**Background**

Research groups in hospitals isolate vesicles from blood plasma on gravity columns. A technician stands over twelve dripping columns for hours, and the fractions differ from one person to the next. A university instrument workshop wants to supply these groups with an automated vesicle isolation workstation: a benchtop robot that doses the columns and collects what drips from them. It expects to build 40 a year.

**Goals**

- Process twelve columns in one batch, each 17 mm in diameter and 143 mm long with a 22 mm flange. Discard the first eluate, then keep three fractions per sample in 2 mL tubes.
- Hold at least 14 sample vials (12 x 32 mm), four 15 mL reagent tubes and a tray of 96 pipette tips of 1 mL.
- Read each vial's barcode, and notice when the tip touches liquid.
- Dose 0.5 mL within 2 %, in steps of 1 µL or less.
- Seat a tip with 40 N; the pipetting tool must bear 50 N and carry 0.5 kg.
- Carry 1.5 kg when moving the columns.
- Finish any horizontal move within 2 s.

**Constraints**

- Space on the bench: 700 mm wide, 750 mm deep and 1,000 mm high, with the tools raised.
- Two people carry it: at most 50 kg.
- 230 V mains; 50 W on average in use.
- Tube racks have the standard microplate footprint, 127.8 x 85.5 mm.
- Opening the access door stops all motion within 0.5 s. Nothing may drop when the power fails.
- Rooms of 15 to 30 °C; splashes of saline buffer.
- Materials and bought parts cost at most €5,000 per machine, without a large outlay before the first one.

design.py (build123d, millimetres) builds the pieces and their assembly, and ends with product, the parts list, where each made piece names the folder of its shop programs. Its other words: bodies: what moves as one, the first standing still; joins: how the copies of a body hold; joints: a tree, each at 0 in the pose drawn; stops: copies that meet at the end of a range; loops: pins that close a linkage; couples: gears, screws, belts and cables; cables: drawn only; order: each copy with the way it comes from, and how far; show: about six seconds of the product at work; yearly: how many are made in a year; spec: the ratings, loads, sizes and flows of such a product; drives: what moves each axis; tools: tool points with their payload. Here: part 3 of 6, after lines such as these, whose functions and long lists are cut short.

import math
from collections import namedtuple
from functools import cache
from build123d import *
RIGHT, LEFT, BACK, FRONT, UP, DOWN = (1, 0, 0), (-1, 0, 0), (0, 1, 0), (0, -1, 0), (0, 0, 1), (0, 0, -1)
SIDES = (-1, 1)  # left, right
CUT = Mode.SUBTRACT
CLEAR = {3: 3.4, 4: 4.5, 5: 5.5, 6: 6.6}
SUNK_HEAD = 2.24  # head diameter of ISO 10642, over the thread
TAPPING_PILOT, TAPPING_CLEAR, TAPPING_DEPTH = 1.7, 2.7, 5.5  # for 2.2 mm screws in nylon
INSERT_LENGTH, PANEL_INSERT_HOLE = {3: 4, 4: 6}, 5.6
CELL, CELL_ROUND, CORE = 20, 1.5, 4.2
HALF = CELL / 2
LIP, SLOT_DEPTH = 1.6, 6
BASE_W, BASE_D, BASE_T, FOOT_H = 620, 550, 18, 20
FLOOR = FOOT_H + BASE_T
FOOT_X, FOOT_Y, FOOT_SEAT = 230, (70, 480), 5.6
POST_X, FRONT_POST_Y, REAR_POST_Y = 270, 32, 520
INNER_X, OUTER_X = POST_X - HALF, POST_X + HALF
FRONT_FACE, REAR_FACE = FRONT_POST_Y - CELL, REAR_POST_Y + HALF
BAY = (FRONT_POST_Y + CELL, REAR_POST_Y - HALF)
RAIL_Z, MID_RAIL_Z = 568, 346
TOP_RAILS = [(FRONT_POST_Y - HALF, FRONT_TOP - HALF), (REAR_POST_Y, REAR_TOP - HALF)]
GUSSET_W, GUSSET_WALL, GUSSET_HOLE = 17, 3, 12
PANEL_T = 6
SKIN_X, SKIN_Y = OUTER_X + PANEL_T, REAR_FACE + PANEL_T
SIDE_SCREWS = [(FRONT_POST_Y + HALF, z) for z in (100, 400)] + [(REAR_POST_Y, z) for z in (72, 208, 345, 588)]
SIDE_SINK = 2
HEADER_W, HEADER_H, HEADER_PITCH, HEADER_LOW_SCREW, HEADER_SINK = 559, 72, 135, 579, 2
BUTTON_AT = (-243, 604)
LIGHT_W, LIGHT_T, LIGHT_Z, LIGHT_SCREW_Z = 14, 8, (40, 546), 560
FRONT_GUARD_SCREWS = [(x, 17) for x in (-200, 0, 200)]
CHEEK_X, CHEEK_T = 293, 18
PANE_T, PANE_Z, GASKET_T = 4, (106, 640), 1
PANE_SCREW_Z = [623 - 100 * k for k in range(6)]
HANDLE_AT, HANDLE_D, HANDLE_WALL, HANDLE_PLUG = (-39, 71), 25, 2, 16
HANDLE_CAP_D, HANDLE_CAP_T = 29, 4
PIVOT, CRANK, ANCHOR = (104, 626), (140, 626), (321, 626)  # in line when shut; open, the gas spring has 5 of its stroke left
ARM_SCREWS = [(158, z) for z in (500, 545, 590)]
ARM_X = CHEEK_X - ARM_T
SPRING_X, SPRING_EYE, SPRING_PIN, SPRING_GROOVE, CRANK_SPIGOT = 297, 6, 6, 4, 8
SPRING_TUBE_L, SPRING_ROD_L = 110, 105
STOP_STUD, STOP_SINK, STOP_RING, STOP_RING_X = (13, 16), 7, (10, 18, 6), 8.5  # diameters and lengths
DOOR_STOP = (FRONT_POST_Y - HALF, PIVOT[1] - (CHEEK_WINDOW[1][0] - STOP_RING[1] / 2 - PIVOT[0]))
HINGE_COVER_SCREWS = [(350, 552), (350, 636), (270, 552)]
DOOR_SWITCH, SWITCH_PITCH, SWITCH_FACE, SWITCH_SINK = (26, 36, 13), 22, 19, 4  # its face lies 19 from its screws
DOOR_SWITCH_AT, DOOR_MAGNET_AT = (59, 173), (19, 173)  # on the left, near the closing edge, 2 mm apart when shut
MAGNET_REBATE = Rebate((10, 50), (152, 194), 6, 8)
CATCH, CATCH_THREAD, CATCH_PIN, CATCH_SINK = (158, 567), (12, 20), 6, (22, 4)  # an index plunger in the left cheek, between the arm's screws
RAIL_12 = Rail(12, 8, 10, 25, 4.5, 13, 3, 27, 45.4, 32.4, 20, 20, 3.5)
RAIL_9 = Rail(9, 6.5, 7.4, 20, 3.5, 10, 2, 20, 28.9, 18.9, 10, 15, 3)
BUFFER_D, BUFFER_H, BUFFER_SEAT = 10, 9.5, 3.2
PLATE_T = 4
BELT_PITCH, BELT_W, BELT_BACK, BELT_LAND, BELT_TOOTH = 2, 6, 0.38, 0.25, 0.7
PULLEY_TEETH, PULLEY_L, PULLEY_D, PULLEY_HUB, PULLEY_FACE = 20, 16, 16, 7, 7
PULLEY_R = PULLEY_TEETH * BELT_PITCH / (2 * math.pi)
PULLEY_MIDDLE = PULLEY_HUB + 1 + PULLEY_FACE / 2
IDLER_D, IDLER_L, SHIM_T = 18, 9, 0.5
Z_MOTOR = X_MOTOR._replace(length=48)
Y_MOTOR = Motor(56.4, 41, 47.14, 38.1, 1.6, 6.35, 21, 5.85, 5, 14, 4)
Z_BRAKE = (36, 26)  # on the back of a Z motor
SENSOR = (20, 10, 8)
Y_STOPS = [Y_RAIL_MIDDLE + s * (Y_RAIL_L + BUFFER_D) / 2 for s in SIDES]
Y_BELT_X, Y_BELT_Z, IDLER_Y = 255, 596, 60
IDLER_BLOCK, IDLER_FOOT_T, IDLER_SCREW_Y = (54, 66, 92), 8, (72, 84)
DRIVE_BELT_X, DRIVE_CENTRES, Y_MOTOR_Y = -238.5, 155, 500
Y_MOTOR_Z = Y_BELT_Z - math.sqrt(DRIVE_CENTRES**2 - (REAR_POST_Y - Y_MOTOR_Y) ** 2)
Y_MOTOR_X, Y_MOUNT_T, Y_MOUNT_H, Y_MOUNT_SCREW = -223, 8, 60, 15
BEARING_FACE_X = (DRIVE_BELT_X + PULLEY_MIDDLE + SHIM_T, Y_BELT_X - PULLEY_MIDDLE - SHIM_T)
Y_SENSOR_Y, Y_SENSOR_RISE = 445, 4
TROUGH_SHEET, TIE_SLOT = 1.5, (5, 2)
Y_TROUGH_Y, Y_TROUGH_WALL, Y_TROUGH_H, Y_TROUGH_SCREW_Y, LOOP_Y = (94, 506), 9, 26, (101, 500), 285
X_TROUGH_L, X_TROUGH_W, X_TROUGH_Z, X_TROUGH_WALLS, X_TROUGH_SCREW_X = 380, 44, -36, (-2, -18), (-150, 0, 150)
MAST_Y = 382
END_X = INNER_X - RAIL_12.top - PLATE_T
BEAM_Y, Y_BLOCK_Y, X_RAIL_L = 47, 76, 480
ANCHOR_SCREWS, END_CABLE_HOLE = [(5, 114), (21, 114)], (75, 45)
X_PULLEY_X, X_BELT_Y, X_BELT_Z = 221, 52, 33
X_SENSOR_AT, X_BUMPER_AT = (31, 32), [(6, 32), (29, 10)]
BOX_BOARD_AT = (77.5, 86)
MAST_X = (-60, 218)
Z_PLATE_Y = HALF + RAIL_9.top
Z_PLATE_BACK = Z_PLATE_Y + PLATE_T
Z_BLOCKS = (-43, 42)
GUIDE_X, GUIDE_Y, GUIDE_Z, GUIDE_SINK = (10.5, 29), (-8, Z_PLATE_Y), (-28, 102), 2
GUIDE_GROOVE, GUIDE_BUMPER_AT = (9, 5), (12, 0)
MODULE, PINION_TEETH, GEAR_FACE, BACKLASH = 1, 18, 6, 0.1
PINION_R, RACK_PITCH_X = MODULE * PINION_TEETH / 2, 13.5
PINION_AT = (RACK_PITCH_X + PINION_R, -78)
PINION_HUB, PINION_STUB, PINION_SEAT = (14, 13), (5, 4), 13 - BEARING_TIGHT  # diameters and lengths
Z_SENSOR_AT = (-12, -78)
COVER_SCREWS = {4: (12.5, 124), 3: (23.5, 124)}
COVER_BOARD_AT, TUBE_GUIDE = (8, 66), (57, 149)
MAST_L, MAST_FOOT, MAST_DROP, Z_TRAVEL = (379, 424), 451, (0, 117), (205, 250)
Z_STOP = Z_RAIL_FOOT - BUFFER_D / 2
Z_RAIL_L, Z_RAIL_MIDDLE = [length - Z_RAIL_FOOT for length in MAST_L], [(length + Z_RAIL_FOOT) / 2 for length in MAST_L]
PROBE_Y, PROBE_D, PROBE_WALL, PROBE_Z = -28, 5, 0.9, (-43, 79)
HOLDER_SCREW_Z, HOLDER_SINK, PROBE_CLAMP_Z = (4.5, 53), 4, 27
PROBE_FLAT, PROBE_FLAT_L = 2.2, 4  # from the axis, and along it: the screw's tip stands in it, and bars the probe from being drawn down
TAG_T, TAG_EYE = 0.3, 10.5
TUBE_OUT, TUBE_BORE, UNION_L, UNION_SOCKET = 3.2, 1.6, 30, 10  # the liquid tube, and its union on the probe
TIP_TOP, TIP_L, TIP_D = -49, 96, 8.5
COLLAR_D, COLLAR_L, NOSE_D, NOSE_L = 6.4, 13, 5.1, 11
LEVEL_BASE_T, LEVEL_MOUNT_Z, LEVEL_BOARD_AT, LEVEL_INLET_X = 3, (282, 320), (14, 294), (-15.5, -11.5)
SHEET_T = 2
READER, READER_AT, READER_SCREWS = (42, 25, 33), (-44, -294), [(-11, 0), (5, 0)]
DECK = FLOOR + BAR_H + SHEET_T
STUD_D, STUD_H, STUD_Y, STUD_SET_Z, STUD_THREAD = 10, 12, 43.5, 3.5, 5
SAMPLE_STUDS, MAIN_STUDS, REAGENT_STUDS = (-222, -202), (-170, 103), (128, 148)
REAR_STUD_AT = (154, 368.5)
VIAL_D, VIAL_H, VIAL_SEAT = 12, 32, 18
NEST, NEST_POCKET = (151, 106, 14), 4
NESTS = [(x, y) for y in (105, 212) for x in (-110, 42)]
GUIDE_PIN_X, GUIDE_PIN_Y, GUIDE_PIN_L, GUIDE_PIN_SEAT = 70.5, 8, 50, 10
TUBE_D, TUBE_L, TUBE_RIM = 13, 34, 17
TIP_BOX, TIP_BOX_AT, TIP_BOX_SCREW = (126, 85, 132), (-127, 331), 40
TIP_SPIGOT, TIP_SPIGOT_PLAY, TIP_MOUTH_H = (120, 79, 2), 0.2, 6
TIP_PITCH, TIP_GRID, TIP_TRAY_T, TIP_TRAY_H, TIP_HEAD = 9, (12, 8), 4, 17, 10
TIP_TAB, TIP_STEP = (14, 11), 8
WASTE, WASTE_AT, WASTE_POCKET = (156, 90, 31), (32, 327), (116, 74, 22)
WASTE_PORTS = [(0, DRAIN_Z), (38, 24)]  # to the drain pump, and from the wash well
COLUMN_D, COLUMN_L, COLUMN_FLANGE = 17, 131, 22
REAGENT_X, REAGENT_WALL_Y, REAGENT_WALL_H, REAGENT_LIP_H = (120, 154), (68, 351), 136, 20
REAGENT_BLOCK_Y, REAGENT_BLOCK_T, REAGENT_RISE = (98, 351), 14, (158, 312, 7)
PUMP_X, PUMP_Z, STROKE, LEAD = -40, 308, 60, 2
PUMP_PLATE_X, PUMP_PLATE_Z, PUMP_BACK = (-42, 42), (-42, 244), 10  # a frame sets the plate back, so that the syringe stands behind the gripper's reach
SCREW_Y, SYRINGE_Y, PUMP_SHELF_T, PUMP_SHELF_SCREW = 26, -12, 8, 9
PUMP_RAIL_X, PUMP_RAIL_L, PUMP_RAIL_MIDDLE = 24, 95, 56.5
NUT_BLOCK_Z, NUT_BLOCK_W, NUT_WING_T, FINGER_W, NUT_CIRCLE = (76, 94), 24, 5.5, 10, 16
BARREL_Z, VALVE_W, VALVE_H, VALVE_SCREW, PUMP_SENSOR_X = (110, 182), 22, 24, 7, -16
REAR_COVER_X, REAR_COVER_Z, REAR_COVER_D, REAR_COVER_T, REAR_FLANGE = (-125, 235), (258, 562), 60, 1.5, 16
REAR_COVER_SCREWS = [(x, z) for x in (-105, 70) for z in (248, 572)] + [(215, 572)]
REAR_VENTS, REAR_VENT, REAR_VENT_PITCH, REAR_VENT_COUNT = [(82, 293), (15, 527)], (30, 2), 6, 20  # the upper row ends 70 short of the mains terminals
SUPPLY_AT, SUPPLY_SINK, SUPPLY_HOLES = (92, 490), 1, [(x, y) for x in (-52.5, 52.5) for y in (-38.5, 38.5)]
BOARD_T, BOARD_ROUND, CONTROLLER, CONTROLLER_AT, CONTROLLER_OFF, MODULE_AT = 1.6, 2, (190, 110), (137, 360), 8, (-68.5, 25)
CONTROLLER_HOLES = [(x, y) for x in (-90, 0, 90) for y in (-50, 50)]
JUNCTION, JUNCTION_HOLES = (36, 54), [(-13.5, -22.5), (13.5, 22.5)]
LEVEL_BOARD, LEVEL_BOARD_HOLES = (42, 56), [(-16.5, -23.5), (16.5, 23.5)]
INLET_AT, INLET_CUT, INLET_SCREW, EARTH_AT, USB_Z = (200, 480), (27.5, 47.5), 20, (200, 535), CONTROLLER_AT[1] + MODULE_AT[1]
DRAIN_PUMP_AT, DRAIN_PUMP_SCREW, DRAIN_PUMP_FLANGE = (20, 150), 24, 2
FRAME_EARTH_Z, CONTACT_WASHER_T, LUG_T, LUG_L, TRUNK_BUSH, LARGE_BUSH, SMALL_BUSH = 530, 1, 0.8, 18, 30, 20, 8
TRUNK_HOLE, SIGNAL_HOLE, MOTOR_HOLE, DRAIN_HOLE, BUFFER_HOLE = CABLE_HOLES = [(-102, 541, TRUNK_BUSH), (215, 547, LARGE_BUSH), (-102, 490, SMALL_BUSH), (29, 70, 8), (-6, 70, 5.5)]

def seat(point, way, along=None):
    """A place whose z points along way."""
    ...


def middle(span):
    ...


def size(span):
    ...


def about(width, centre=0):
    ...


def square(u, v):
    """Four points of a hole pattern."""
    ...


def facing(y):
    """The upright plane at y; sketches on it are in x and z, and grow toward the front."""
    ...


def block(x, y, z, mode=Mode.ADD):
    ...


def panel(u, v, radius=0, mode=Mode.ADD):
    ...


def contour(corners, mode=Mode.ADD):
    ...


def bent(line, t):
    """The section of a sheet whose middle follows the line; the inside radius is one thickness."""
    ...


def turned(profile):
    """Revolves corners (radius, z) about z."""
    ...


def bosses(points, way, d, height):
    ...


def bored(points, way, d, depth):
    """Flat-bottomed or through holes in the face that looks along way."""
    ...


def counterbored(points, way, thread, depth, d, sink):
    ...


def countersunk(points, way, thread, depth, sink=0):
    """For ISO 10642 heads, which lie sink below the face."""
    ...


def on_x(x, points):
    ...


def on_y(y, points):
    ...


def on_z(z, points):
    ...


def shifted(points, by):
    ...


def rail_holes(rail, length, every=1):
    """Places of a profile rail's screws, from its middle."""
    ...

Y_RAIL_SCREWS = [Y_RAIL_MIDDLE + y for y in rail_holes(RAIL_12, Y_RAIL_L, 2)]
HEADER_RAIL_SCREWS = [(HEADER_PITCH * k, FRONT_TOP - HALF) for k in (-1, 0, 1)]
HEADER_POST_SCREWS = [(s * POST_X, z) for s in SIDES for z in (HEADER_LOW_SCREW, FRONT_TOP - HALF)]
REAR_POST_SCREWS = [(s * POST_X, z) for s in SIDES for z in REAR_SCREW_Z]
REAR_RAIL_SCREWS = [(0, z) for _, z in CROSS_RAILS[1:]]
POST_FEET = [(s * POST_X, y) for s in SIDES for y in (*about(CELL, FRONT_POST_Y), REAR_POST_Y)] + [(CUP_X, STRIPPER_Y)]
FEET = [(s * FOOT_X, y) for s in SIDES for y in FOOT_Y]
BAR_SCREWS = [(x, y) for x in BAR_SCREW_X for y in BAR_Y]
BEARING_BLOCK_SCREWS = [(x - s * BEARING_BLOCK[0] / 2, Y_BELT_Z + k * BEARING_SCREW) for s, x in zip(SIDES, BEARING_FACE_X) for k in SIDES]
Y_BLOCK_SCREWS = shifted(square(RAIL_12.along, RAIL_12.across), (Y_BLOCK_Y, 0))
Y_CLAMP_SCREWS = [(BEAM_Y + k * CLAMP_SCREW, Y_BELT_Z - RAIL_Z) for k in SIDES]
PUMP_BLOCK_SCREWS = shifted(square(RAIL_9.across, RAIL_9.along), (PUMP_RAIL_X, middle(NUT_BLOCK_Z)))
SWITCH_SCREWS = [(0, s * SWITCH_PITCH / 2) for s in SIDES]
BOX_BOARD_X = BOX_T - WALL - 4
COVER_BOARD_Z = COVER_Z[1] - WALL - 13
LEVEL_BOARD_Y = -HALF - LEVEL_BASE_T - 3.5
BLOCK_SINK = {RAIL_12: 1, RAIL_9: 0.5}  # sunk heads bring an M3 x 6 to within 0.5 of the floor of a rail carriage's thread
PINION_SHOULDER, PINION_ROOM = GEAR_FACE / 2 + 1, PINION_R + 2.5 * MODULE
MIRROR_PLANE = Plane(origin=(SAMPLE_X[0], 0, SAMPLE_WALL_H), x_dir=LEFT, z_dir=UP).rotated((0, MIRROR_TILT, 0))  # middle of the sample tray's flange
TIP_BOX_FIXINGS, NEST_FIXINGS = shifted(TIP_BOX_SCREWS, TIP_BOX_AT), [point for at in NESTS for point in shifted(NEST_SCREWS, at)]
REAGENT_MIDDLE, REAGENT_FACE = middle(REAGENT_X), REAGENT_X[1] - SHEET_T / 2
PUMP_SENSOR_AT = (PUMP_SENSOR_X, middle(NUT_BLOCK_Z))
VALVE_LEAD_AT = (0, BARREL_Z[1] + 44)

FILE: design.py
def make_nut_block():
    face, half, finger, height = PLATE_T + RAIL_9.top, NUT_BLOCK_W / 2, FINGER_W / 2, size(NUT_BLOCK_Z)
    wing, back = PUMP_RAIL_X + RAIL_9.block_w / 2 + 1, face + NUT_WING_T
    with BuildPart() as carrier:
        with BuildSketch():
            contour([(-finger, SYRINGE_Y - finger, 2), (finger, SYRINGE_Y - finger, 2), (finger, face, 3), (wing, face), (wing, back), (half - 1.5, back, 3), (half - 1.5, SCREW_Y + half, 3), (-half, SCREW_Y + half, 3), (-half, face), (-finger, face, 3)])
        extrude(amount=height)
        bored([(0, SCREW_Y, height)], UP, 10.4, height)
        bored([(0, SCREW_Y + s * NUT_CIRCLE / 2, height) for s in SIDES], UP, 3, height)
        bored([(0, SYRINGE_Y, height)], UP, CLEAR[3], height)
        bored(on_y(face, shifted(PUMP_BLOCK_SCREWS, (0, -NUT_BLOCK_Z[0]))), FRONT, CLEAR[3], NUT_WING_T)
    return carrier.part


USB_Y = CONTROLLER_OFF + BOARD_T + 5


def make_rear_cover():
    t, (left, right), (low, high) = REAR_COVER_T, REAR_COVER_X, REAR_COVER_Z
    back = REAR_COVER_D - t / 2
    with BuildPart() as cover:
        with BuildSketch(Plane.YZ.offset(left + 2 * t)):
            bent([(t / 2, low - REAR_FLANGE), (t / 2, low + t / 2), (back, low + t / 2), (back, high - t / 2), (t / 2, high - t / 2), (t / 2, high + REAR_FLANGE)], t)
        extrude(amount=right - left - 4 * t)
        with BuildSketch(Plane.XY.offset(low + 2 * t)):
            bent([(left + t / 2, 0.5), (left + t / 2, back), (right - t / 2, back), (right - t / 2, 0.5)], t)
        extrude(amount=high - low - 4 * t)
        with BuildSketch(facing(REAR_COVER_D)):
            with Locations(INLET_AT):
                RectangleRounded(*INLET_CUT, 1.5)
            with Locations(*REAR_VENTS):  # cooling air in below, out above
                with GridLocations(REAR_VENT_PITCH, 1, REAR_VENT_COUNT, 1):
                    SlotOverall(*REAR_VENT, rotation=90)
        extrude(amount=t, mode=CUT)
        with BuildSketch(Plane.YZ.offset(right)):
            with Locations((USB_Y, USB_Z)):
                RectangleRounded(9, 14, 2)
        extrude(amount=-t, mode=CUT)
        bored(on_y(t, REAR_COVER_SCREWS), BACK, CLEAR[4], t)
        bored(on_y(REAR_COVER_D, [EARTH_AT]), BACK, CLEAR[4], t)
        bored([(INLET_AT[0] + s * INLET_SCREW, REAR_COVER_D, INLET_AT[1]) for s in SIDES], BACK, CLEAR[3], t)
        bored([(DRAIN_PUMP_AT[0], REAR_COVER_D / 2, low)], DOWN, SMALL_BUSH, t)
    return cover.part


def make_board(outline, holes, d=TAPPING_CLEAR):
    with BuildPart() as board:
        with BuildSketch():
            RectangleRounded(*outline, BOARD_ROUND)
        extrude(amount=BOARD_T)
        bored(on_z(0, holes), DOWN, d, BOARD_T)
    return board.part


def make_controller():
    return make_board(CONTROLLER, CONTROLLER_HOLES, 3.2)


def make_bridge_board():
    return make_board(JUNCTION, JUNCTION_HOLES)


def make_carriage_board():
    return make_board(JUNCTION, JUNCTION_HOLES)


def make_level_board():
    return make_board(LEVEL_BOARD, LEVEL_BOARD_HOLES)


# ---- Standard parts and bought units ----

SCREW_NAMES = {"ISO4762": "Cap screw", "ISO7380": "Button screw", "ISO10642": "Sunk screw", "ISO4026": "Set screw", "TAPPING": "Tapping screw"}
CAP_HEAD, BUTTON_HEAD, KEY = {3: 5.5, 4: 7, 5: 8.5, 6: 10}, 1.9, {3: 2, 4: 2.5, 5: 3, 6: 4}
HEX_NUT = {3: (5.5, 2.4), 4: (7, 3.2), 5: (8, 4.7)}


def screw_size(screw):
    standard, sizes = screw.split()
    d, length = sizes.lstrip("M").split("x")
    return standard, float(d), float(length)


def hexagon(z, flats, height, mode=Mode.ADD, turn=0):
    with BuildSketch(Plane.XY.offset(z)) as section:
        RegularPolygon(flats / 2, 6, major_radius=False, rotation=turn)
    extrude(section.sketch, amount=height, mode=mode)


@cache
def make_screw(screw):
    """The face that bears on the work, or the top of a sunk or set screw, lies on z = 0, the shank below."""
    standard, d, length = screw_size(screw)
    shank = [(0, -length), (d / 2, -length)]
    with BuildPart() as part:
        if standard == "ISO4762":
            turned(shank + [(d / 2, 0), (CAP_HEAD[d] / 2, 0), (CAP_HEAD[d] / 2, d), (0, d)])
            hexagon(d, KEY[d] + 0.5, -d / 2, CUT)
        elif standard == "ISO7380":
            turned(shank + [(d / 2, 0), (BUTTON_HEAD * d / 2, 0), (BUTTON_HEAD * d / 2, 0.08 * d), (0.7 * d, 0.36 * d), (0.4 * d, 0.55 * d), (0, 0.55 * d)])
            hexagon(0.55 * d, KEY[d], -0.35 * d, CUT)
        elif standard == "ISO10642":
            turned(shank + [(d / 2, (1 - SUNK_HEAD) * d / 2), (SUNK_HEAD * d / 2, 0), (0, 0)])
            hexagon(0, KEY[d], -0.4 * d, CUT)
        elif standard == "ISO4026":
            turned(shank + [(d / 2, 0), (0, 0)])
            hexagon(0, d / 2, -d / 2, CUT)
        else:
            turned([(0, -length), (0.2, -length), (d / 2, 0.8 * d - length), (d / 2, 0), (2.1, 0), (2.1, 1.06), (1.4, 1.83), (0, 1.83)])
            block(about(2), about(0.5), (0.9, 1.83), CUT)
            block(about(0.5), about(2), (0.9, 1.83), CUT)
    return part.part


def make_nut(thread):
    with BuildPart() as nut:
        hexagon(0, *HEX_NUT[thread])
        Hole(thread / 2)
    return nut.part


def make_ring(bore, outside, height):
    with BuildPart() as ring:
        with BuildSketch():
            Circle(outside / 2)
            Circle(bore / 2, mode=CUT)
        extrude(amount=height)
    return ring.part


def make_insert(thread):
    with BuildPart() as insert:
        bosses([(0, 0, 0)], DOWN, thread + 1, INSERT_LENGTH[thread])
        Hole(thread / 2)
    return insert.part


def make_panel_insert():
    """Its knurl bites into the laminate."""
    r = PANEL_INSERT_HOLE / 2
    with BuildPart() as insert:
        turned([(2, 0), (r + 0.04, 0), (r + 0.04, 1 - PANEL_T), (r - 0.2, -PANEL_T), (2, -PANEL_T)])
    return insert.part


def make_e_clip(groove, outside, t):
    with BuildPart() as clip:
        add(make_ring(groove, outside, t))
        block((0, outside), about(0.8 * groove), (0, t), CUT)
    return clip.part


def slot_nut_bar(x):
    """Its shoulders bear under the slot's lips on z = 0; the slot runs along x."""
    with BuildSketch(Plane.YZ.offset(x[0])) as section:
        contour([(-5, 0), (-5, -2.1), (-4, -3.1), (4, -3.1), (5, -2.1), (5, 0), (2.9, 0), (2.9, 1.3), (-2.9, 1.3), (-2.9, 0)])
    extrude(section.sketch, amount=size(x), dir=RIGHT)


def make_hammer_nut(thread):
    with BuildPart() as nut:
        slot_nut_bar(about(5.8))
        Hole(thread / 2)
    return nut.part


def make_slot_nut():
    """Its sprung ball presses on the slot's floor, so it stays where it is put in an upright slot."""
    with BuildPart() as nut:
        slot_nut_bar((-3, 9))
        with Locations((6, 0, LIP - SLOT_DEPTH + 1.5)):
            Sphere(1.5)
        Hole(2)
    return nut.part


def make_pin(d, length):
    with BuildPart() as pin:
        turned([(0, 0), (0.4 * d, 0), (d / 2, d / 10), (d / 2, length - d / 10), (0.4 * d, length), (0, length)])
    return pin.part


def make_grooved_pin(d, length):
    """The grooves at its foot throw up ridges that grip; its nose leads the column rack."""
    r = d / 2
    with BuildPart() as pin:
        turned([(0, 0), (r - 0.4, 0), (r, 0.4), (r, length - 2), (r - 1, length), (0, length)])
        with PolarLocations(r, 3):
            Box(0.6, 0.4, GUIDE_PIN_SEAT, align=(Align.CENTER, Align.CENTER, Align.MIN), mode=CUT)
    return pin.part


def make_foot():
    with BuildPart() as foot:
        turned([(3.2, 0), (19, 0), (16, -FOOT_H, 2), (6.5, -FOOT_H), (6.5, -FOOT_SEAT), (3.2, -FOOT_SEAT)])
    return foot.part


def make_bumper():
    with BuildPart() as bumper:
        turned([(0, 0), (3, 0), (2.5, -2), (0, -2)])
    return bumper.part


def make_buffer():
    with BuildPart() as stop:
        bosses([(0, 0, 0)], UP, BUFFER_D, BUFFER_H)
        counterbored([(0, 0, BUFFER_H)], UP, 3, BUFFER_H, 6, BUFFER_H - BUFFER_SEAT)
    return stop.part


def make_gusset():
    with BuildPart() as gusset:
        with BuildSketch(Plane.XZ):
            Polygon((0, 0), (CELL, 0), (CELL, GUSSET_WALL), (GUSSET_WALL, CELL), (0, CELL), align=None)
        extrude(amount=GUSSET_W / 2, both=True)
        block((GUSSET_WALL, CELL), about(GUSSET_W - 5), (GUSSET_WALL, CELL), CUT)
        bored([(GUSSET_HOLE, 0, 0)], DOWN, CLEAR[4], GUSSET_WALL)
        bored([(0, 0, GUSSET_HOLE)], LEFT, CLEAR[4], GUSSET_WALL)
    return gusset.part

def rail_bar(rail, length, play):
    w, n, h = rail.width / 2 + play, rail.waist / 2 + play, rail.height
    half = [(w, -play), (w, 0.45 * h), (n, 0.58 * h), (n, 0.68 * h), (w, 0.8 * h), (w, h + play)]
    with BuildPart() as bar:
        with BuildSketch(Plane.YZ):
            Polygon(*half, *[(-u, v) for u, v in half[::-1]], align=None)
        extrude(amount=length / 2, both=True)
    return bar.part


def make_rail(rail, length):
    with BuildPart() as part:
        add(rail_bar(rail, length, 0))
        counterbored([(x, 0, rail.height) for x in rail_holes(rail, length)], UP, 3, rail.height, 6, rail.sink)
    return part.part


@cache
def make_rail_carriage(rail):
    with BuildPart() as carriage:
        block(about(rail.steel_l), about(rail.block_w), (rail.gap, rail.top))
        block(about(rail.block_l), about(rail.block_w - 0.8), (rail.gap, rail.top - 0.5))  # end caps with wipers
        add(rail_bar(rail, rail.block_l, 0.15), mode=CUT)
        bored(on_z(rail.top, square(rail.along, rail.across)), UP, 3, rail.deep)
    return carriage.part


MOTOR_THREAD = 4.5


def motor_slice(motor, top, length, relieved):
    with BuildSketch(Plane.XY.offset(top)) as section:
        Rectangle(motor.side, motor.side)
        chamfer(section.vertices(), motor.corner)
        if relieved:  # room for the heads of the flange's screws
            with PolarLocations(motor.pitch / math.sqrt(2) + 10, 4, 45):
                SlotCenterToCenter(20, 9.6, mode=CUT)
    extrude(section.sketch, amount=-length)


def make_motor_caps(motor):
    """NEMA flange on z = 0, the shaft toward +z, the plug at -y."""
    through = motor is Y_MOTOR
    with BuildPart() as caps:
        motor_slice(motor, 0, motor.front, False)
        motor_slice(motor, motor.rear - motor.length, motor.rear, through)
        bosses([(0, 0, 0)], UP, motor.pilot, motor.pilot_h)
        bored([(0, 0, motor.pilot_h)], UP, motor.shaft + 0.2, motor.pilot_h + motor.front - 1)
        bored(on_z(0, square(motor.pitch, motor.pitch)), UP, 5.1 if through else 3, motor.front if through else MOTOR_THREAD)
        block(about(14), (-motor.side / 2, 4 - motor.side / 2), about(5, motor.rear / 2 - motor.length), CUT)
    return caps.part


def make_motor_stator(motor):
    with BuildPart() as stator:
        motor_slice(motor, -motor.front, motor.length - motor.front - motor.rear, motor is Y_MOTOR)
    return stator.part


def make_motor_shaft(motor):
    r = motor.shaft / 2
    with BuildPart() as shaft:
        turned([(0, 1.2 - motor.front), (r, 1.2 - motor.front), (r, motor.shaft_l - 0.3), (r - 0.3, motor.shaft_l), (0, motor.shaft_l)])
        if motor.flat < motor.shaft:
            block(about(motor.shaft), (motor.flat - r, r), (motor.shaft_l - 15, motor.shaft_l), CUT)
    return shaft.part


def make_motor_brake():
    """Springs shut it, and 24 V opens it."""
    d, length = Z_BRAKE
    with BuildPart() as brake:
        turned([(0, -Z_MOTOR.length), (d / 2, -Z_MOTOR.length), (d / 2, -Z_MOTOR.length - length, 1), (0, -Z_MOTOR.length - length)])
    return brake.part


NUT_Z, NUT_SEAT, NUT_FLANGE = (43.5, 58.5), 53.5, 3.5


def make_lead_nut():
    """At the middle of the motor's screw; the flange's underside is its seat."""
    (low, high), rim = NUT_Z, NUT_SEAT + NUT_FLANGE
    with BuildPart() as nut:
        turned([(4.05, low), (5.1, low), (5.1, NUT_SEAT), (11, NUT_SEAT), (11, rim), (5.1, rim), (5.1, high), (4.05, high)])
        with Locations((0, 0, rim)), PolarLocations(NUT_CIRCLE / 2, 4):
            Hole(1.75, NUT_FLANGE)
    return nut.part


def pulley_teeth(z):
    r = PULLEY_R - BELT_LAND
    with BuildSketch() as groove:
        Polygon((0.3, 0.8), (-0.75, 0.3), (-0.75, -0.3), (0.3, -0.8), align=None)
    with BuildSketch(Plane.XY.offset(z)) as wheel:
        Circle(r)
        with PolarLocations(r, PULLEY_TEETH, 180 / PULLEY_TEETH):
            add(groove.sketch, mode=CUT)
    extrude(wheel.sketch, amount=PULLEY_FACE)


def make_pulley(bore):
    """The hub's end lies on z = 0; its set screw points along y."""
    with BuildPart() as pulley:
        bosses([(0, 0, 0)], UP, PULLEY_D, PULLEY_HUB + 1)
        bosses([(0, 0, PULLEY_L)], DOWN, PULLEY_D, 1)
        pulley_teeth(PULLEY_HUB + 1)
        Hole(bore / 2)
        bored([(0, PULLEY_D / 2, PULLEY_HUB / 2)], BACK, 3, PULLEY_D / 2)
    return pulley.part


def make_idler():
    with BuildPart() as idler:
        pulley_teeth(-PULLEY_FACE / 2)
        for s in SIDES:
            bosses([(0, 0, s * PULLEY_FACE / 2)], (0, 0, s), IDLER_D, 0.8)
        Hole(4.05)
    return idler.part


def make_idler_sleeve():
    with BuildPart() as sleeve:
        Cylinder(4, IDLER_L)
        Hole(2.55)
    return sleeve.part


@cache
def make_belt(centres):
    """Lies round two equal pulleys, one at the origin and one on x."""
    lap = math.pi * PULLEY_R

    def on_belt(s, out):  # s along the pitch line, and out from it
        half, s = divmod(s, centres + lap)
        turn, r = max(0, s - centres) / PULLEY_R, PULLEY_R + out
        x, y = min(s, centres) + r * math.sin(turn), r * math.cos(turn)
        return (centres - x, -y) if half else (x, y)

    tooth = [(-0.66, -BELT_LAND), (-0.28, -BELT_LAND - BELT_TOOTH), (0.28, -BELT_LAND - BELT_TOOTH), (0.66, -BELT_LAND)]
    teeth = round(2 * centres / BELT_PITCH) + PULLEY_TEETH
    with BuildSketch() as back:
        with Locations((centres / 2, 0)):
            SlotCenterToCenter(centres, 2 * (PULLEY_R + BELT_BACK))
    inside = Wire.make_polygon([on_belt((k + 0.5) * BELT_PITCH + s, out) for k in range(teeth) for s, out in tooth])
    with BuildPart() as belt:
        extrude(Face(back.wire(), [inside]).translate((0, 0, -BELT_W / 2)), amount=BELT_W, dir=UP)
    return belt.part


def make_sensor():
    """Stands on z = 0 and looks along y."""
    with BuildPart() as sensor:
        block(about(SENSOR[0]), about(SENSOR[1]), (0, SENSOR[2]))
        Hole(1.6)
        bored([(x, SENSOR[1] / 2, SENSOR[2] / 2) for x in (4, 7.5)], BACK, 3, 0.5)
    return sensor.part


def make_door_switch():
    """The switch and its coded magnet have the same case. It lies on z = 0, with its screws on y and its face toward x."""
    depth, length, height = DOOR_SWITCH
    with BuildPart() as case:
        with BuildSketch():
            panel((SWITCH_FACE - depth, SWITCH_FACE), about(length), 2)
        extrude(amount=height)
        counterbored(on_z(height, SWITCH_SCREWS), UP, 4, height, 8, SWITCH_SINK)
    return case.part


def make_door_catch():
    """An index plunger. Its hexagon seats on z = 0; the side panel holds its pin back until the door is open."""
    d, length = CATCH_THREAD
    with BuildPart() as catch:
        bosses([(0, 0, 0)], DOWN, d, length)
        bosses([(0, 0, -length)], DOWN, CATCH_PIN, 0.8)
        hexagon(0, 14, 6)
        bosses([(0, 0, 6)], UP, 8, 5)
        bosses([(0, 0, 11)], UP, 21, 17)  # knob
    return catch.part


def spring_eye(x, way):
    with Locations((x, 0, 0)):
        Cylinder(6, SPRING_EYE)
    block((x, x + 16 * way), about(9.6), about(SPRING_EYE))
    bored([(x, 0, SPRING_EYE / 2)], UP, SPRING_PIN + 0.1, SPRING_EYE)


def make_spring_tube():
    with BuildPart() as tube:
        spring_eye(0, 1)
        bosses([(16, 0, 0)], RIGHT, 15, SPRING_TUBE_L)
        bored([(16 + SPRING_TUBE_L, 0, 0)], RIGHT, 6.2, SPRING_TUBE_L - 6)
    return tube.part


def make_spring_rod():
    with BuildPart() as rod:
        spring_eye(0, -1)
        bosses([(-16, 0, 0)], LEFT, 6, SPRING_ROD_L)
    return rod.part


def make_button_body():
    with BuildPart() as body:
        turned([(0, -37), (7, -37), (7, -30), (10, -30), (10, -16), (11, -16), (11, 0), (12.5, 0), (12.5, 1.4), (11.7, 2.2), (9.7, 2.2), (9.7, 1.7), (8.6, 1.7), (8.6, -3.4), (0, -3.4)])
    return body.part


def make_button():
    with BuildPart() as button:
        turned([(0, -0.3), (8.5, -0.3), (8.5, 2.5, 0.3), (0, 2.5)])
    return button.part


BUTTON_NUT_Z = -2


def make_button_nut():
    with BuildPart() as nut:
        hexagon(BUTTON_NUT_Z, 25, -3)
        Hole(11)
    return nut.part


def make_light_bar():
    with BuildPart() as bar:
        with BuildSketch():
            contour([(-LIGHT_W / 2, 0), (-LIGHT_W / 2, -LIGHT_T, 2), (LIGHT_W / 2, -LIGHT_T, 2), (LIGHT_W / 2, 0)])
        extrude(amount=size(LIGHT_Z))
    return bar.part


def make_reader():
    """Its back lies on y = 0; it looks down, into the mirror."""
    width, depth, height = READER
    with BuildPart() as reader:
        block(about(width), (-depth, 0), about(height))
        fillet(reader.edges(), 2)
        with BuildSketch(facing(-depth / 2)):  # seam between the case's halves
            Rectangle(width + 1, height + 1)
            RectangleRounded(width - 1, height - 1, 1.5, mode=CUT)
        extrude(amount=0.6, mode=CUT)
        block(about(26, -2), (-depth, 0.6 - depth), about(20), CUT)  # key panel, with two keys and a lamp
        block(about(6, -2), (-depth, 1 - depth), about(2, 1))
        bosses([(-2, 1 - depth, -7)], FRONT, 3.5, 1)
        block(about(2.5, 9), (-depth, 1 - depth), about(5, 1))
        block(about(24), about(17, -depth / 2), (-height / 2, 1 - height / 2), CUT)  # window
        bosses([(7, -8, height / 2)], UP, 6, 15)
        bored(on_y(0, READER_SCREWS), BACK, 3, 5)
    return reader.part


def make_union():
    """Each nut swages a ferrule onto its tube: the probe's from below, the liquid tube from above."""
    with BuildPart() as union:
        bosses([(0, 0, 0)], UP, 8, UNION_L)
        for z, height in ((0, 9), (12, 6), (UNION_L - 9, 9)):
            hexagon(z, 10, height)
        bored([(0, 0, 0)], DOWN, PROBE_D, UNION_SOCKET)
        bored([(0, 0, UNION_L)], UP, TUBE_OUT, UNION_SOCKET)
        Hole(TUBE_BORE / 2)
    return union.part


def make_solder_tag():
    """Its tail points along x."""
    with BuildPart() as tag:
        with BuildSketch():
            Circle(2.75)
            with Locations((TAG_EYE / 2, 0)):
                SlotCenterToCenter(TAG_EYE, 3)
        extrude(amount=TAG_T)
        Hole(1.6)
        bored([(TAG_EYE, 0, 0)], DOWN, 1.4, TAG_T)
    return tag.part


def make_o_ring():
    with BuildPart() as ring:
        Torus(2.25, 0.5)
    return ring.part


def tip_profile(hollow):
    r = TIP_D / 2
    outside = [(0.7, -TIP_L), (2.7, -60), (3.3, -TIP_HEAD), (r, -TIP_HEAD), (r, 0), (2.65, 0)]
    return outside + ([(2.65, -NOSE_L - 1), (2.2, -60), (0.4, -TIP_L)] if hollow else [(2.65, -NOSE_L), (0, -NOSE_L), (0, -TIP_L)])


def make_tip():
    with BuildPart() as tip:
        turned(tip_profile(True))
    return tip.part


TIP_PLACES = [(TIP_PITCH * (i - (TIP_GRID[0] - 1) / 2), TIP_PITCH * (k - (TIP_GRID[1] - 1) / 2)) for k in range(TIP_GRID[1]) for i in range(TIP_GRID[0])]


def make_tip_tray():
    length, width, _ = TIP_BOX
    with BuildPart() as tray:
        block(about(length), about(width), (0, TIP_TRAY_T))
        block(about(TIP_SPIGOT[0]), about(TIP_SPIGOT[1]), (-TIP_SPIGOT[2], 0))
        for s in SIDES:
            with BuildSketch(facing(s * (width / 2 - 1))):
                contour([(-length / 2, 0), (length / 2, 0), (length / 2, TIP_TRAY_H, 2), (-length / 2, TIP_TRAY_H, 2)])
            extrude(amount=1, both=True)
            for x in about(TIP_TAB[0]):  # slits beside the rail's sprung tab
                block(about(1, x), (s * width / 2, s * (width / 2 - 2)), (TIP_TRAY_H - TIP_TAB[1], TIP_TRAY_H), CUT)
        block((TIP_SPIGOT[0] / 2, length / 2), about(width), (0, TIP_STEP), CUT)  # a finger lifts the tray under this step
        bored(on_z(TIP_TRAY_T, TIP_PLACES), UP, 6.8, TIP_TRAY_T + TIP_SPIGOT[2])
    return tray.part


def make_racked_tips():
    with BuildPart() as tip:
        turned(tip_profile(False))
    with BuildPart() as tips:
        with Locations(*on_z(TIP_TRAY_T + TIP_HEAD, TIP_PLACES[1:])):
            add(tip.part)
    return tips.part


def make_vial():
    r = VIAL_D / 2
    with BuildPart() as vial:
        turned([(0, 0), (r, 0), (r, 20), (r + 1, 20), (r + 1, 24), (r - 1, 25), (r - 1, VIAL_H), (r - 1.8, VIAL_H), (r - 1.8, 1), (0, 1)])
    return vial.part


def make_collection_tube():
    """Hangs by its rim on z = 0."""
    r = TUBE_D / 2
    with BuildPart() as tube:
        turned([(0, -TUBE_L), (2, -TUBE_L), (r, 12 - TUBE_L), (r, 0), (TUBE_RIM / 2, 0), (TUBE_RIM / 2, 2), (r - 1, 2), (r - 1, 12 - TUBE_L), (1.3, 1 - TUBE_L), (0, 1 - TUBE_L)])
        block((r + 1, r + 6), about(4), (0, 2))
    return tube.part


def make_column():
    """Its shoulder stands on z = 0."""
    r = COLUMN_D / 2
    with BuildPart() as column:
        turned([(1, -12), (2, -12), (3.5, 0), (r, 0), (r, COLUMN_L - 2), (COLUMN_FLANGE / 2, COLUMN_L - 2), (COLUMN_FLANGE / 2, COLUMN_L), (r - 1, COLUMN_L), (r - 1, 2), (1, 2)])
    return column.part


def make_knob():
    with BuildPart() as knob:
        turned([(0, -10), (2, -10), (2, 0), (4, 0), (4, 4), (8, 4), (8, 8, 1), (0, 8)])
    return knob.part


def make_standoff(length, stud=0):
    with BuildPart() as standoff:
        turned([(0, 0), (2.8, 0), (3.25, 0.45), (3.25, length - 0.45), (2.8, length), (0, length)])
        hexagon(0, 5.5, length, Mode.INTERSECT, 30)
        bored([(0, 0, length)], UP, 3, 6 if stud else length)
        if stud:
            bosses([(0, 0, 0)], DOWN, 3, stud)
    return standoff.part


def make_barb():  # screwed in with PTFE tape
    with BuildPart() as barb:
        turned([(0, -5), (2.5, -5), (2.5, 1), (2, 1), (2, 9), (2.4, 9), (1.8, 14), (0, 14)])
        hexagon(0, 7, 3)
        Hole(1.25)
    return barb.part


SYRINGE_BORE, LUER_THREAD = 7.3, 6.35  # 2.5 mL in the stroke; 1/4-28 port


def make_syringe_barrel():
    length = size(BARREL_Z)
    with BuildPart() as barrel:
        turned([(SYRINGE_BORE / 2, 0), (6, 0), (6, length), (LUER_THREAD / 2, length), (LUER_THREAD / 2, length + 6), (0.8, length + 6), (0.8, length - 1.7), (SYRINGE_BORE / 2, length - 1.7)])
    return barrel.part


def make_syringe_plunger():
    length, seal = BARREL_Z[1] - NUT_BLOCK_Z[1] - 2, SYRINGE_BORE / 2 - 0.02
    with BuildPart() as plunger:
        turned([(0, 0), (5, 0), (5, 10), (2, 10), (2, length - 6), (seal, length - 6), (seal, length), (0, length)])
        bored([(0, 0, 0)], DOWN, 3, 8.5)
    return plunger.part


def make_valve():
    """Its back lies on y = 0, the syringe's port on z = 0."""
    ports = [(s * VALVE_W / 2, SYRINGE_Y, VALVE_H / 2) for s in SIDES]
    with BuildPart() as valve:
        block(about(VALVE_W), (2 * SYRINGE_Y, 0), (0, VALVE_H))
        bosses([(0, SYRINGE_Y, VALVE_H)], UP, 19, 26)  # coil
        for s, port in zip(SIDES, ports):
            bosses([port], (s, 0, 0), 7, 9)  # tube nuts
        bored([(VALVE_W / 2 + 9, SYRINGE_Y, VALVE_H / 2)], RIGHT, 1.6, VALVE_W + 18)
        bored([(0, SYRINGE_Y, 0)], DOWN, LUER_THREAD, 6)
        bored([(0, SYRINGE_Y, 0)], DOWN, 1.6, VALVE_H / 2)
        bored([(s * VALVE_SCREW, 0, VALVE_H / 2) for s in SIDES], BACK, 3, 7)
    return valve.part


def make_drain_pump():
    with BuildPart() as pump:
        with BuildSketch():
            SlotCenterToCenter(2 * DRAIN_PUMP_SCREW, 12)
        extrude(amount=DRAIN_PUMP_FLANGE)
        bosses([(0, 0, 0)], UP, 28, 26)  # motor
        bosses([(0, 0, 26)], UP, 36, 20)  # roller head
        bosses([(s * 9, -12, 36) for s in SIDES], FRONT, 4.5, 16)
        bored([(s * DRAIN_PUMP_SCREW, 0, 0) for s in SIDES], DOWN, CLEAR[3], DRAIN_PUMP_FLANGE)
    return pump.part


def make_supply():
    """Its terminals lie at +x, under their cover."""
    with BuildPart() as supply:
        block(about(129), about(97), (0, 4))
        block((-64.5, 47.5), about(97), (0, 30))
        block((47.5, 62.5), (-46, 22), (0, 17))
        for k in range(8):
            block((47.5, 62.5), about(1.5, -45.25 + 9.5 * k), (0, 25))
        bosses([(56, -40.5 + 9.5 * k, 17) for k in range(7)], UP, 6.6, 2.5)
        block((47.5, 64.5), (-46, 22), (25, 26.2))
        for k in range(10):
            block((-55, 38), about(3, 8 * k - 36), (29, 30), CUT)
        bored(on_z(0, SUPPLY_HOLES), DOWN, 3, 3.5)
    return supply.part


def make_inlet():
    """IEC 60320 C14; its flange seats on z = 0."""
    with BuildPart() as inlet:
        with BuildSketch():
            contour([(-25, -3, 3), (-15.5, -25.75, 2), (15.5, -25.75, 2), (25, -3, 3), (25, 3, 3), (15.5, 25.75, 2), (-15.5, 25.75, 2), (-25, 3, 3)])
        extrude(amount=3)
        with BuildSketch():
            RectangleRounded(INLET_CUT[0] - 0.4, INLET_CUT[1] - 0.4, 2.3)
        extrude(amount=-24)
        with BuildSketch(Plane.XY.offset(3)):
            contour([(-12.3, -21.8), (12.3, -21.8), (12.3, -10.2), (7.3, -5.2), (-7.3, -5.2), (-12.3, -10.2)])
        extrude(amount=-16.5, mode=CUT)
        for x, y in ((-7, -15.5), (7, -15.5), (0, -11.5)):
            block(about(2, x), about(4, y), (-14, 1.5))
            block(about(0.8, x), about(4.8, y), (-32, -24))
        block(about(24), about(8, 0.3), (2, 3), CUT)  # fuse drawer
        block(about(19.2), about(13, 14), (-6, 3), CUT)
        countersunk([(s * INLET_SCREW, 0, 3) for s in SIDES], UP, 3, 3)
    return inlet.part


def make_cable_bush(hole):
    """Its flange lies on z = 0."""
    r, bore = hole / 2 + 0.1, hole / 2 - 1.5
    with BuildPart() as bush:
        turned([(bore, -6), (r - 0.5, -6), (r, -5), (r, 0), (r + 1.5, 0), (r + 1.5, 1.5, 0.5), (bore, 1.5, 0.5)])
    return bush.part


def make_lug():
    """Its barrel points along x."""
    with BuildPart() as lug:
        add(make_ring(4.3, 8, LUG_T))
        block((3, 9), about(3), (0, LUG_T))
        bosses([(8, 0, 2)], RIGHT, 4, LUG_L - 8)
    return lug.part


def make_rocker():
    with BuildPart() as rocker:
        with BuildSketch(Plane.XZ):
            Polygon((-8.8, 3.2), (0, 1.8), (8.8, 3.2), (8.2, -3), (-8.2, -3), align=None)
        extrude(amount=6.3, both=True)
    return rocker.part


# ---- Places ----

HOME = Location()
ON_DECK = Pos(0, 0, DECK)
BRIDGE = Pos(0, MAST_Y, RAIL_Z)
CARRIAGES = [Pos(x, MAST_Y, RAIL_Z) for x in MAST_X]
MASTS = [Pos(x, MAST_Y, MAST_FOOT - drop) for x, drop in zip(MAST_X, MAST_DROP)]
PUMP = Pos(PUMP_X, SKIN_Y + PUMP_BACK, PUMP_Z)
OUT, IN = {s: (s, 0, 0) for s in SIDES}, {s: (-s, 0, 0) for s in SIDES}

GUSSETS = [seat((s * POST_X, y, MID_RAIL_Z - HALF), DOWN, along) for s in SIDES for y, along in zip(BAY, (BACK, FRONT))]
GUSSETS += [seat((s * INNER_X, REAR_POST_Y, FLOOR + CELL), UP, IN[s]) for s in SIDES]

# Pulleys and motors: z along the shaft
Y_PULLEYS = [seat((s * (Y_BELT_X - PULLEY_MIDDLE), REAR_POST_Y, Y_BELT_Z), OUT[s], (0, s, 0)) for s in SIDES]
Y_PULLEYS += [seat((DRIVE_BELT_X + PULLEY_MIDDLE, REAR_POST_Y, Y_BELT_Z), LEFT, FRONT)]
Y_BEARINGS = [seat((x, REAR_POST_Y, Y_BELT_Z), OUT[s], BACK) for s, x in zip(SIDES, BEARING_FACE_X)]
Y_MOTOR_AT = seat((Y_MOTOR_X, Y_MOTOR_Y, Y_MOTOR_Z), LEFT, BACK)
Y_MOTOR_PULLEY = Y_MOTOR_AT * Pos(0, 0, Y_MOTOR_X - DRIVE_BELT_X - PULLEY_MIDDLE)
X_MOUNTS = [BRIDGE * Pos(s * X_PULLEY_X, BEAM_Y + HALF, 0) * Rot(0, 90 - 90 * s, 0) for s in SIDES]
X_MOTORS = [at * seat((0, PLATE_T, X_BELT_Z), FRONT, LEFT) for at in X_MOUNTS]
X_MOTOR_CASES = [at * Rot(0, 0, 180) for at in X_MOTORS]  # plug toward the beam's middle line
X_PULLEYS = [at * Pos(0, 0, BEAM_Y + HALF + PLATE_T - X_BELT_Y + PULLEY_MIDDLE) * Rot(0, 180, 0) for at in X_MOTORS]
IDLERS = [seat((s * Y_BELT_X, IDLER_Y, Y_BELT_Z), IN[s], BACK) for s in SIDES]
IDLERS += [at * seat((0, X_BELT_Y - BEAM_Y - HALF, -X_BELT_Z), FRONT, RIGHT) for at in X_MOUNTS[::-1]]
Z_MOTORS = [at * seat((PINION_AT[0], Z_PLATE_BACK, PINION_AT[1]), FRONT, RIGHT) for at in CARRIAGES]
Z_MOTOR_CASES = [at * Rot(0, 0, -90) for at in Z_MOTORS]  # plug to the left
Z_ROTORS = [at * Rot(0, 0, math.degrees(drop / PINION_R)) for at, drop in zip(Z_MOTORS, MAST_DROP)]
PINIONS = [at * Pos(0, 0, Z_PLATE_BACK - GEAR_FACE / 2 - PINION_HUB[1]) for at in Z_ROTORS]
Z_BEARINGS = [at * Pos(0, 0, Z_PLATE_BACK + PINION_SHOULDER) for at in Z_MOTORS]
PUMP_MOTOR_AT = PUMP * Pos(0, SCREW_Y, 0) * Rot(0, 0, 90)

Y_BLOCKS = [BRIDGE * seat((s * INNER_X, Y_BLOCK_Y, 0), IN[s], BACK) for s in SIDES]
X_BLOCKS = [at * seat((0, BEAM_Y - HALF, 0), FRONT, RIGHT) for at in CARRIAGES]
MAST_BLOCKS = [at * seat((0, HALF, z), BACK, UP) for at in CARRIAGES for z in Z_BLOCKS]
Z_RAILS = [at * seat((0, HALF, z), BACK, UP) for at, z in zip(MASTS, Z_RAIL_MIDDLE)]
Z_STRIPS = [at * Pos(0, HALF - LIP, Z_STOP - 5) for at in MASTS]
PUMP_BLOCK = PUMP * seat((PUMP_RAIL_X, PLATE_T, middle(NUT_BLOCK_Z)), BACK, UP)
# The sensors see, in turn: the right Y clamp, both Z plates, both Z buffers and the nut block.
SENSORS = [seat((POST_X, Y_SENSOR_Y, RAIL_Z + HALF + Y_SENSOR_RISE), UP, BACK)]
SENSORS += [BRIDGE * seat((s * END_X, *X_SENSOR_AT), IN[s], (0, 0, -s)) for s in SIDES]
SENSORS += [at * seat((Z_SENSOR_AT[0], Z_PLATE_Y, Z_SENSOR_AT[1]), FRONT, DOWN) for at in CARRIAGES]
SENSORS += [PUMP * seat((PUMP_SENSOR_AT[0], PLATE_T, PUMP_SENSOR_AT[1]), BACK, UP)]
DOOR_SWITCH_SEAT, DOOR_MAGNET_SEAT = seat((-SKIN_X, *DOOR_SWITCH_AT), LEFT, FRONT), seat((-CHEEK_X - MAGNET_REBATE.depth, *DOOR_MAGNET_AT), RIGHT, BACK)
PROBE_SCREW = MASTS[0] * seat((0, PROBE_Y - PROBE_FLAT - 8, PROBE_CLAMP_Z), FRONT, UP)  # its tip bears on the probe's flat; its nut clamps the level wire's tag against its head, and stays 0.5 off the holder
UNION = MASTS[0] * Pos(0, PROBE_Y, PROBE_Z[1] - UNION_SOCKET)
BUFFERS = [seat((s * INNER_X, y, RAIL_Z), IN[s]) for s in SIDES for y in Y_STOPS] + [at * seat((0, HALF, Z_STOP), BACK) for at in MASTS]
BUMPERS = [BRIDGE * seat((s * END_X, *at), OUT[s]) for s, at in zip(SIDES, X_BUMPER_AT)]
BUMPERS += [at * seat((-s * GUIDE_X[1], *GUIDE_BUMPER_AT), OUT[s]) for s, at in zip(SIDES, CARRIAGES)]
JUNCTIONS = [BRIDGE * seat((BOX_BOARD_X - END_X, *BOX_BOARD_AT), LEFT, UP)] + [at * seat((*COVER_BOARD_AT, COVER_BOARD_Z), DOWN, LEFT) for at in CARRIAGES]
LEVEL_BOARD_SEAT = MASTS[0] * seat((LEVEL_BOARD_AT[0], LEVEL_BOARD_Y, LEVEL_BOARD_AT[1]), FRONT, RIGHT)
CONTROLLER_SEAT = seat((CONTROLLER_AT[0], SKIN_Y + CONTROLLER_OFF, CONTROLLER_AT[1]), BACK, LEFT)
INLET_SEAT = seat((INLET_AT[0], SKIN_Y + REAR_COVER_D, INLET_AT[1]), BACK, LEFT)
BUTTON_SEAT = seat((BUTTON_AT[0], FRONT_FACE - PANEL_T, BUTTON_AT[1]), FRONT, RIGHT)
MIRROR = ON_DECK * Location(MIRROR_PLANE)
RACKS = [ON_DECK * Pos(x, y, NEST[2] - NEST_POCKET) for x, y in NESTS]
TIP_TRAY = ON_DECK * Pos(*TIP_BOX_AT, TIP_BOX[2])
COLUMNS = ON_DECK * Pos(*WASTE_AT, WASTE[2])
REAGENT_BLOCK_SEAT = ON_DECK * Pos(REAGENT_FACE, 0, REAGENT_WALL_H - REAGENT_BLOCK_T)
STUDS = [(x, STUD_Y) for x in SAMPLE_STUDS + MAIN_STUDS + REAGENT_STUDS] + [REAR_STUD_AT]
INSERTS = [seat((s * SKIN_X, y, z), IN[s]) for s in SIDES for y, z in HINGE_COVER_SCREWS] + [BRIDGE * seat((-END_X - PLATE_T, y, z), RIGHT) for y, z in ANCHOR_SCREWS]
INSERTS += [at * seat((COVER_SCREWS[4][0], Z_PLATE_BACK, COVER_SCREWS[4][1]), FRONT) for at in CARRIAGES]
SMALL_INSERTS = [at * seat((COVER_SCREWS[3][0], Z_PLATE_BACK, COVER_SCREWS[3][1]), FRONT) for at in CARRIAGES]
SMALL_INSERTS += [ON_DECK * seat((x, y, NEST[2]), UP) for x, y in NEST_FIXINGS] + [ON_DECK * seat((x, y, 0), DOWN) for x, y in TIP_BOX_FIXINGS]
BARBS = [seat((WASTE_AT[0] + x, WASTE_AT[1] + WASTE[1] / 2, DECK + z), BACK, RIGHT) for x, z in WASTE_PORTS]
EARTH_SEAT = seat((EARTH_AT[0], SKIN_Y + REAR_COVER_D - REAR_COVER_T, EARTH_AT[1]), FRONT, DOWN)
FRAME_EARTH = seat((INNER_X, REAR_POST_Y, FRAME_EARTH_Z), LEFT, UP)  # the teeth of washer and slot nut cut through the anodising
LUGS = [EARTH_SEAT * Pos(0, 0, k * LUG_T + HEX_NUT[4][1]) * Rot(0, 0, 90 - 90 * k) for k in (1, 2, 3)] + [FRAME_EARTH * Pos(0, 0, CONTACT_WASHER_T)]
BUSHES = {LARGE_BUSH: [seat((SIGNAL_HOLE[0], SKIN_Y, SIGNAL_HOLE[1]), BACK), BRIDGE * seat((-END_X - PLATE_T, *END_CABLE_HOLE), LEFT)],
          SMALL_BUSH: [seat((MOTOR_HOLE[0], SKIN_Y, MOTOR_HOLE[1]), BACK), PUMP * seat((VALVE_LEAD_AT[0], 0, VALVE_LEAD_AT[1]), FRONT), seat((DRAIN_PUMP_AT[0], SKIN_Y + REAR_COVER_D / 2, REAR_COVER_Z[0]), DOWN)]}
NUTS = {5: [at * Pos(0, 0, -IDLER_L / 2 - SHIM_T - PLATE_T - HEX_NUT[5][1]) for at in IDLERS[2:]],
        4: [EARTH_SEAT * Pos(0, 0, z) for z in (LUG_T, 4 * LUG_T + HEX_NUT[4][1])],
        3: [INLET_SEAT * Pos(s * INLET_SCREW, 0, -REAR_COVER_T - HEX_NUT[3][1]) for s in SIDES] + [PROBE_SCREW * Pos(0, 0, -TAG_T - HEX_NUT[3][1])]}


# ---- Screws ----
# Set screws, idler axles, door studs and all screws in metal on the bridge, carriages, masts and plunger go in with medium threadlocker.

Fixing = namedtuple("Fixing", "job screw body at nut")
FIXINGS = []


def fix(job, screw, frame, way, points, body="frame", slot=None, grip=0):
    """Screws whose heads bear at the points and look along way. With a slot's direction they go into slot nuts, in a profile whose face lies grip under the head."""
    for point in points:
        at = frame * seat(point, way, slot)
        FIXINGS.append(Fixing(job, screw, body, at, at * Pos(0, 0, -grip - LIP) if slot else None))


def fix_rail(job, screw, frame, way, points, carriages, body="frame", reach=26):
    """The screws that a rail's carriages hide go in with these slid aside."""
    for point in points:
        hidden = any((frame * Pos(point)).position.sub(at.position).length < reach for at in carriages)
        fix(job + ", hidden" * hidden, screw, frame, way, [point], body)


fix("feet", "ISO7380 M5x16", HOME, DOWN, on_z(FOOT_H - FOOT_SEAT, FEET))
fix("posts", "ISO10642 M5x35", HOME, DOWN, on_z(FOOT_H, POST_FEET))
fix("deck bars", "ISO10642 M4x25", HOME, DOWN, on_z(FOOT_H, BAR_SCREWS))
fix("front guard", "ISO7380 M4x10", HOME, UP, on_z(FLOOR + SHEET_T, FRONT_GUARD_SCREWS))
for job, at in zip(["left gussets"] * 2 + ["right gussets"] * 2 + ["sill gussets"] * 2, GUSSETS):
    fix(job, "ISO7380 M4x8", at, UP, [(GUSSET_HOLE, 0, GUSSET_WALL)], slot=RIGHT, grip=GUSSET_WALL)
    fix("gusset posts", "ISO7380 M4x8", at, RIGHT, [(GUSSET_WALL, 0, GUSSET_HOLE)], slot=UP, grip=GUSSET_WALL)
fix("rear panel", "ISO7380 M4x10", HOME, BACK, on_y(SKIN_Y, REAR_POST_SCREWS), slot=UP, grip=PANEL_T)
for job, point in zip(("rear top", "rear sill"), REAR_RAIL_SCREWS):
    fix(job, "ISO7380 M4x10", HOME, BACK, on_y(SKIN_Y, [point]), slot=RIGHT, grip=PANEL_T)
for job, points, slot in (("header top", HEADER_RAIL_SCREWS, RIGHT), ("header", HEADER_POST_SCREWS, UP)):
    fix(job, "ISO7380 M4x8", HOME, FRONT, on_y(FRONT_FACE - PANEL_T + HEADER_SINK, points), slot=slot, grip=PANEL_T - HEADER_SINK)
fix("lights", "ISO7380 M4x10", HOME, FRONT, [(s * POST_X, FRONT_FACE - LIGHT_T + 2, LIGHT_SCREW_Z) for s in SIDES], slot=DOWN, grip=LIGHT_T - 2)

for s, hand in zip(SIDES, ("left", "right")):
    fix("beams", "ISO4762 M5x45", HOME, FRONT, [(s * POST_X, FRONT_FACE + SLOT_DEPTH, RAIL_Z)])
    fix("beams", "ISO4762 M5x25", HOME, BACK, [(s * POST_X, REAR_FACE - SLOT_DEPTH, RAIL_Z)])
    fix("side panels", "ISO7380 M4x8", HOME, OUT[s], on_x(s * (SKIN_X - SIDE_SINK), SIDE_SCREWS), slot=UP, grip=PANEL_T - SIDE_SINK)
    fix("top rails", "ISO7380 M5x40", HOME, OUT[s], on_x(s * (SKIN_X - SIDE_SINK), TOP_RAILS))
    fix_rail(hand + " rail", "ISO4762 M3x8", HOME, IN[s], [(s * (INNER_X - RAIL_12.height + RAIL_12.sink), y, RAIL_Z) for y in Y_RAIL_SCREWS], Y_BLOCKS)
    fix(hand + " rail", "ISO4762 M3x8", HOME, IN[s], [(s * (INNER_X - BUFFER_SEAT), y, RAIL_Z) for y in Y_STOPS])
    fix(hand + " idler block", "ISO7380 M4x12", HOME, UP, [(s * POST_X, y, RAIL_Z + HALF + IDLER_FOOT_T) for y in IDLER_SCREW_Y], slot=BACK, grip=IDLER_FOOT_T)
    fix("door stops", "ISO4762 M4x20", HOME, OUT[s], on_x(s * (SKIN_X + STOP_STUD[1] - STOP_SINK), [DOOR_STOP]), slot=DOWN, grip=PANEL_T + STOP_STUD[1] - STOP_SINK)
    fix("door studs", "ISO10642 M5x12", HOME, IN[s], on_x(s * OUTER_X, [PIVOT, ANCHOR]))
    fix("hinge covers", "ISO10642 M4x12", HOME, IN[s], on_x(s * OUTER_X, HINGE_COVER_SCREWS))
    fix(hand + " arm", "ISO7380 M5x14", HOME, IN[s], on_x(s * ARM_X, ARM_SCREWS), "door")
    fix("pane", "ISO4762 M4x16", HOME, FRONT, [(s * (CHEEK_X + CHEEK_T / 2), -GASKET_T - PANE_T - 0.8, z) for z in PANE_SCREW_Z], "door")
    fix("handle", "ISO10642 M6x35", HOME, OUT[s], on_x(s * (CHEEK_X + CHEEK_T + HANDLE_CAP_T), [HANDLE_AT]), "door")
    fix("end plates", "ISO10642 M5x16", BRIDGE, OUT[s], [(s * (END_X + PLATE_T), BEAM_Y, z) for z in about(CELL)], "bridge")
    fix("bridge", "ISO10642 M3x6", BRIDGE, IN[s], on_x(s * (END_X + BLOCK_SINK[RAIL_12]), Y_BLOCK_SCREWS), "bridge")
    fix("y clamps", "ISO4762 M3x12", BRIDGE, OUT[s], on_x(s * (Y_BELT_X + 0.5), Y_CLAMP_SCREWS), "bridge")
for job, body, at in zip(("left idler", "right idler", "x2 motor", "x1 motor"), ("frame", "frame", "bridge", "bridge"), IDLERS):
    fix(job + " axle", "ISO7380 M5x20", at, UP, [(0, 0, IDLER_L / 2)], body)
for job, body, at in zip(("x sensors", "x sensors", "z1 sensor", "z2 sensor", "pump sensor"), ("bridge", "bridge", "carriage 1", "carriage 2", "frame"), SENSORS[1:]):
    fix(job, "ISO7380 M3x12", at, UP, [(0, 0, SENSOR[2])], body)
fix("y sensor", "ISO7380 M3x16", SENSORS[0], UP, [(0, 0, SENSOR[2])], slot=RIGHT, grip=SENSOR[2] + Y_SENSOR_RISE)
for job, body, at in (("door switch", "frame", DOOR_SWITCH_SEAT), ("door magnet", "door", DOOR_MAGNET_SEAT)):
    fix(job, "ISO7380 M4x14", at, UP, on_z(DOOR_SWITCH[2] - SWITCH_SINK, SWITCH_SCREWS), body)
fix("y trough", "ISO7380 M4x6", HOME, UP, [(-POST_X, y, RAIL_Z + HALF + TROUGH_SHEET) for y in Y_TROUGH_SCREW_Y], slot=BACK, grip=TROUGH_SHEET)
fix("x trough", "ISO7380 M4x6", BRIDGE, BACK, [(x, BEAM_Y + HALF + TROUGH_SHEET, -HALF) for x in X_TROUGH_SCREW_X], "bridge", RIGHT, TROUGH_SHEET)
for job, body, at in zip(("box board", "z1 board", "z2 board"), ("bridge", "carriage 1", "carriage 2"), JUNCTIONS):
    fix(job, "TAPPING 2.2x6.5", at, UP, on_z(BOARD_T, JUNCTION_HOLES), body)

fix("bearing blocks", "ISO7380 M4x16", HOME, BACK, on_y(SKIN_Y, BEARING_BLOCK_SCREWS))
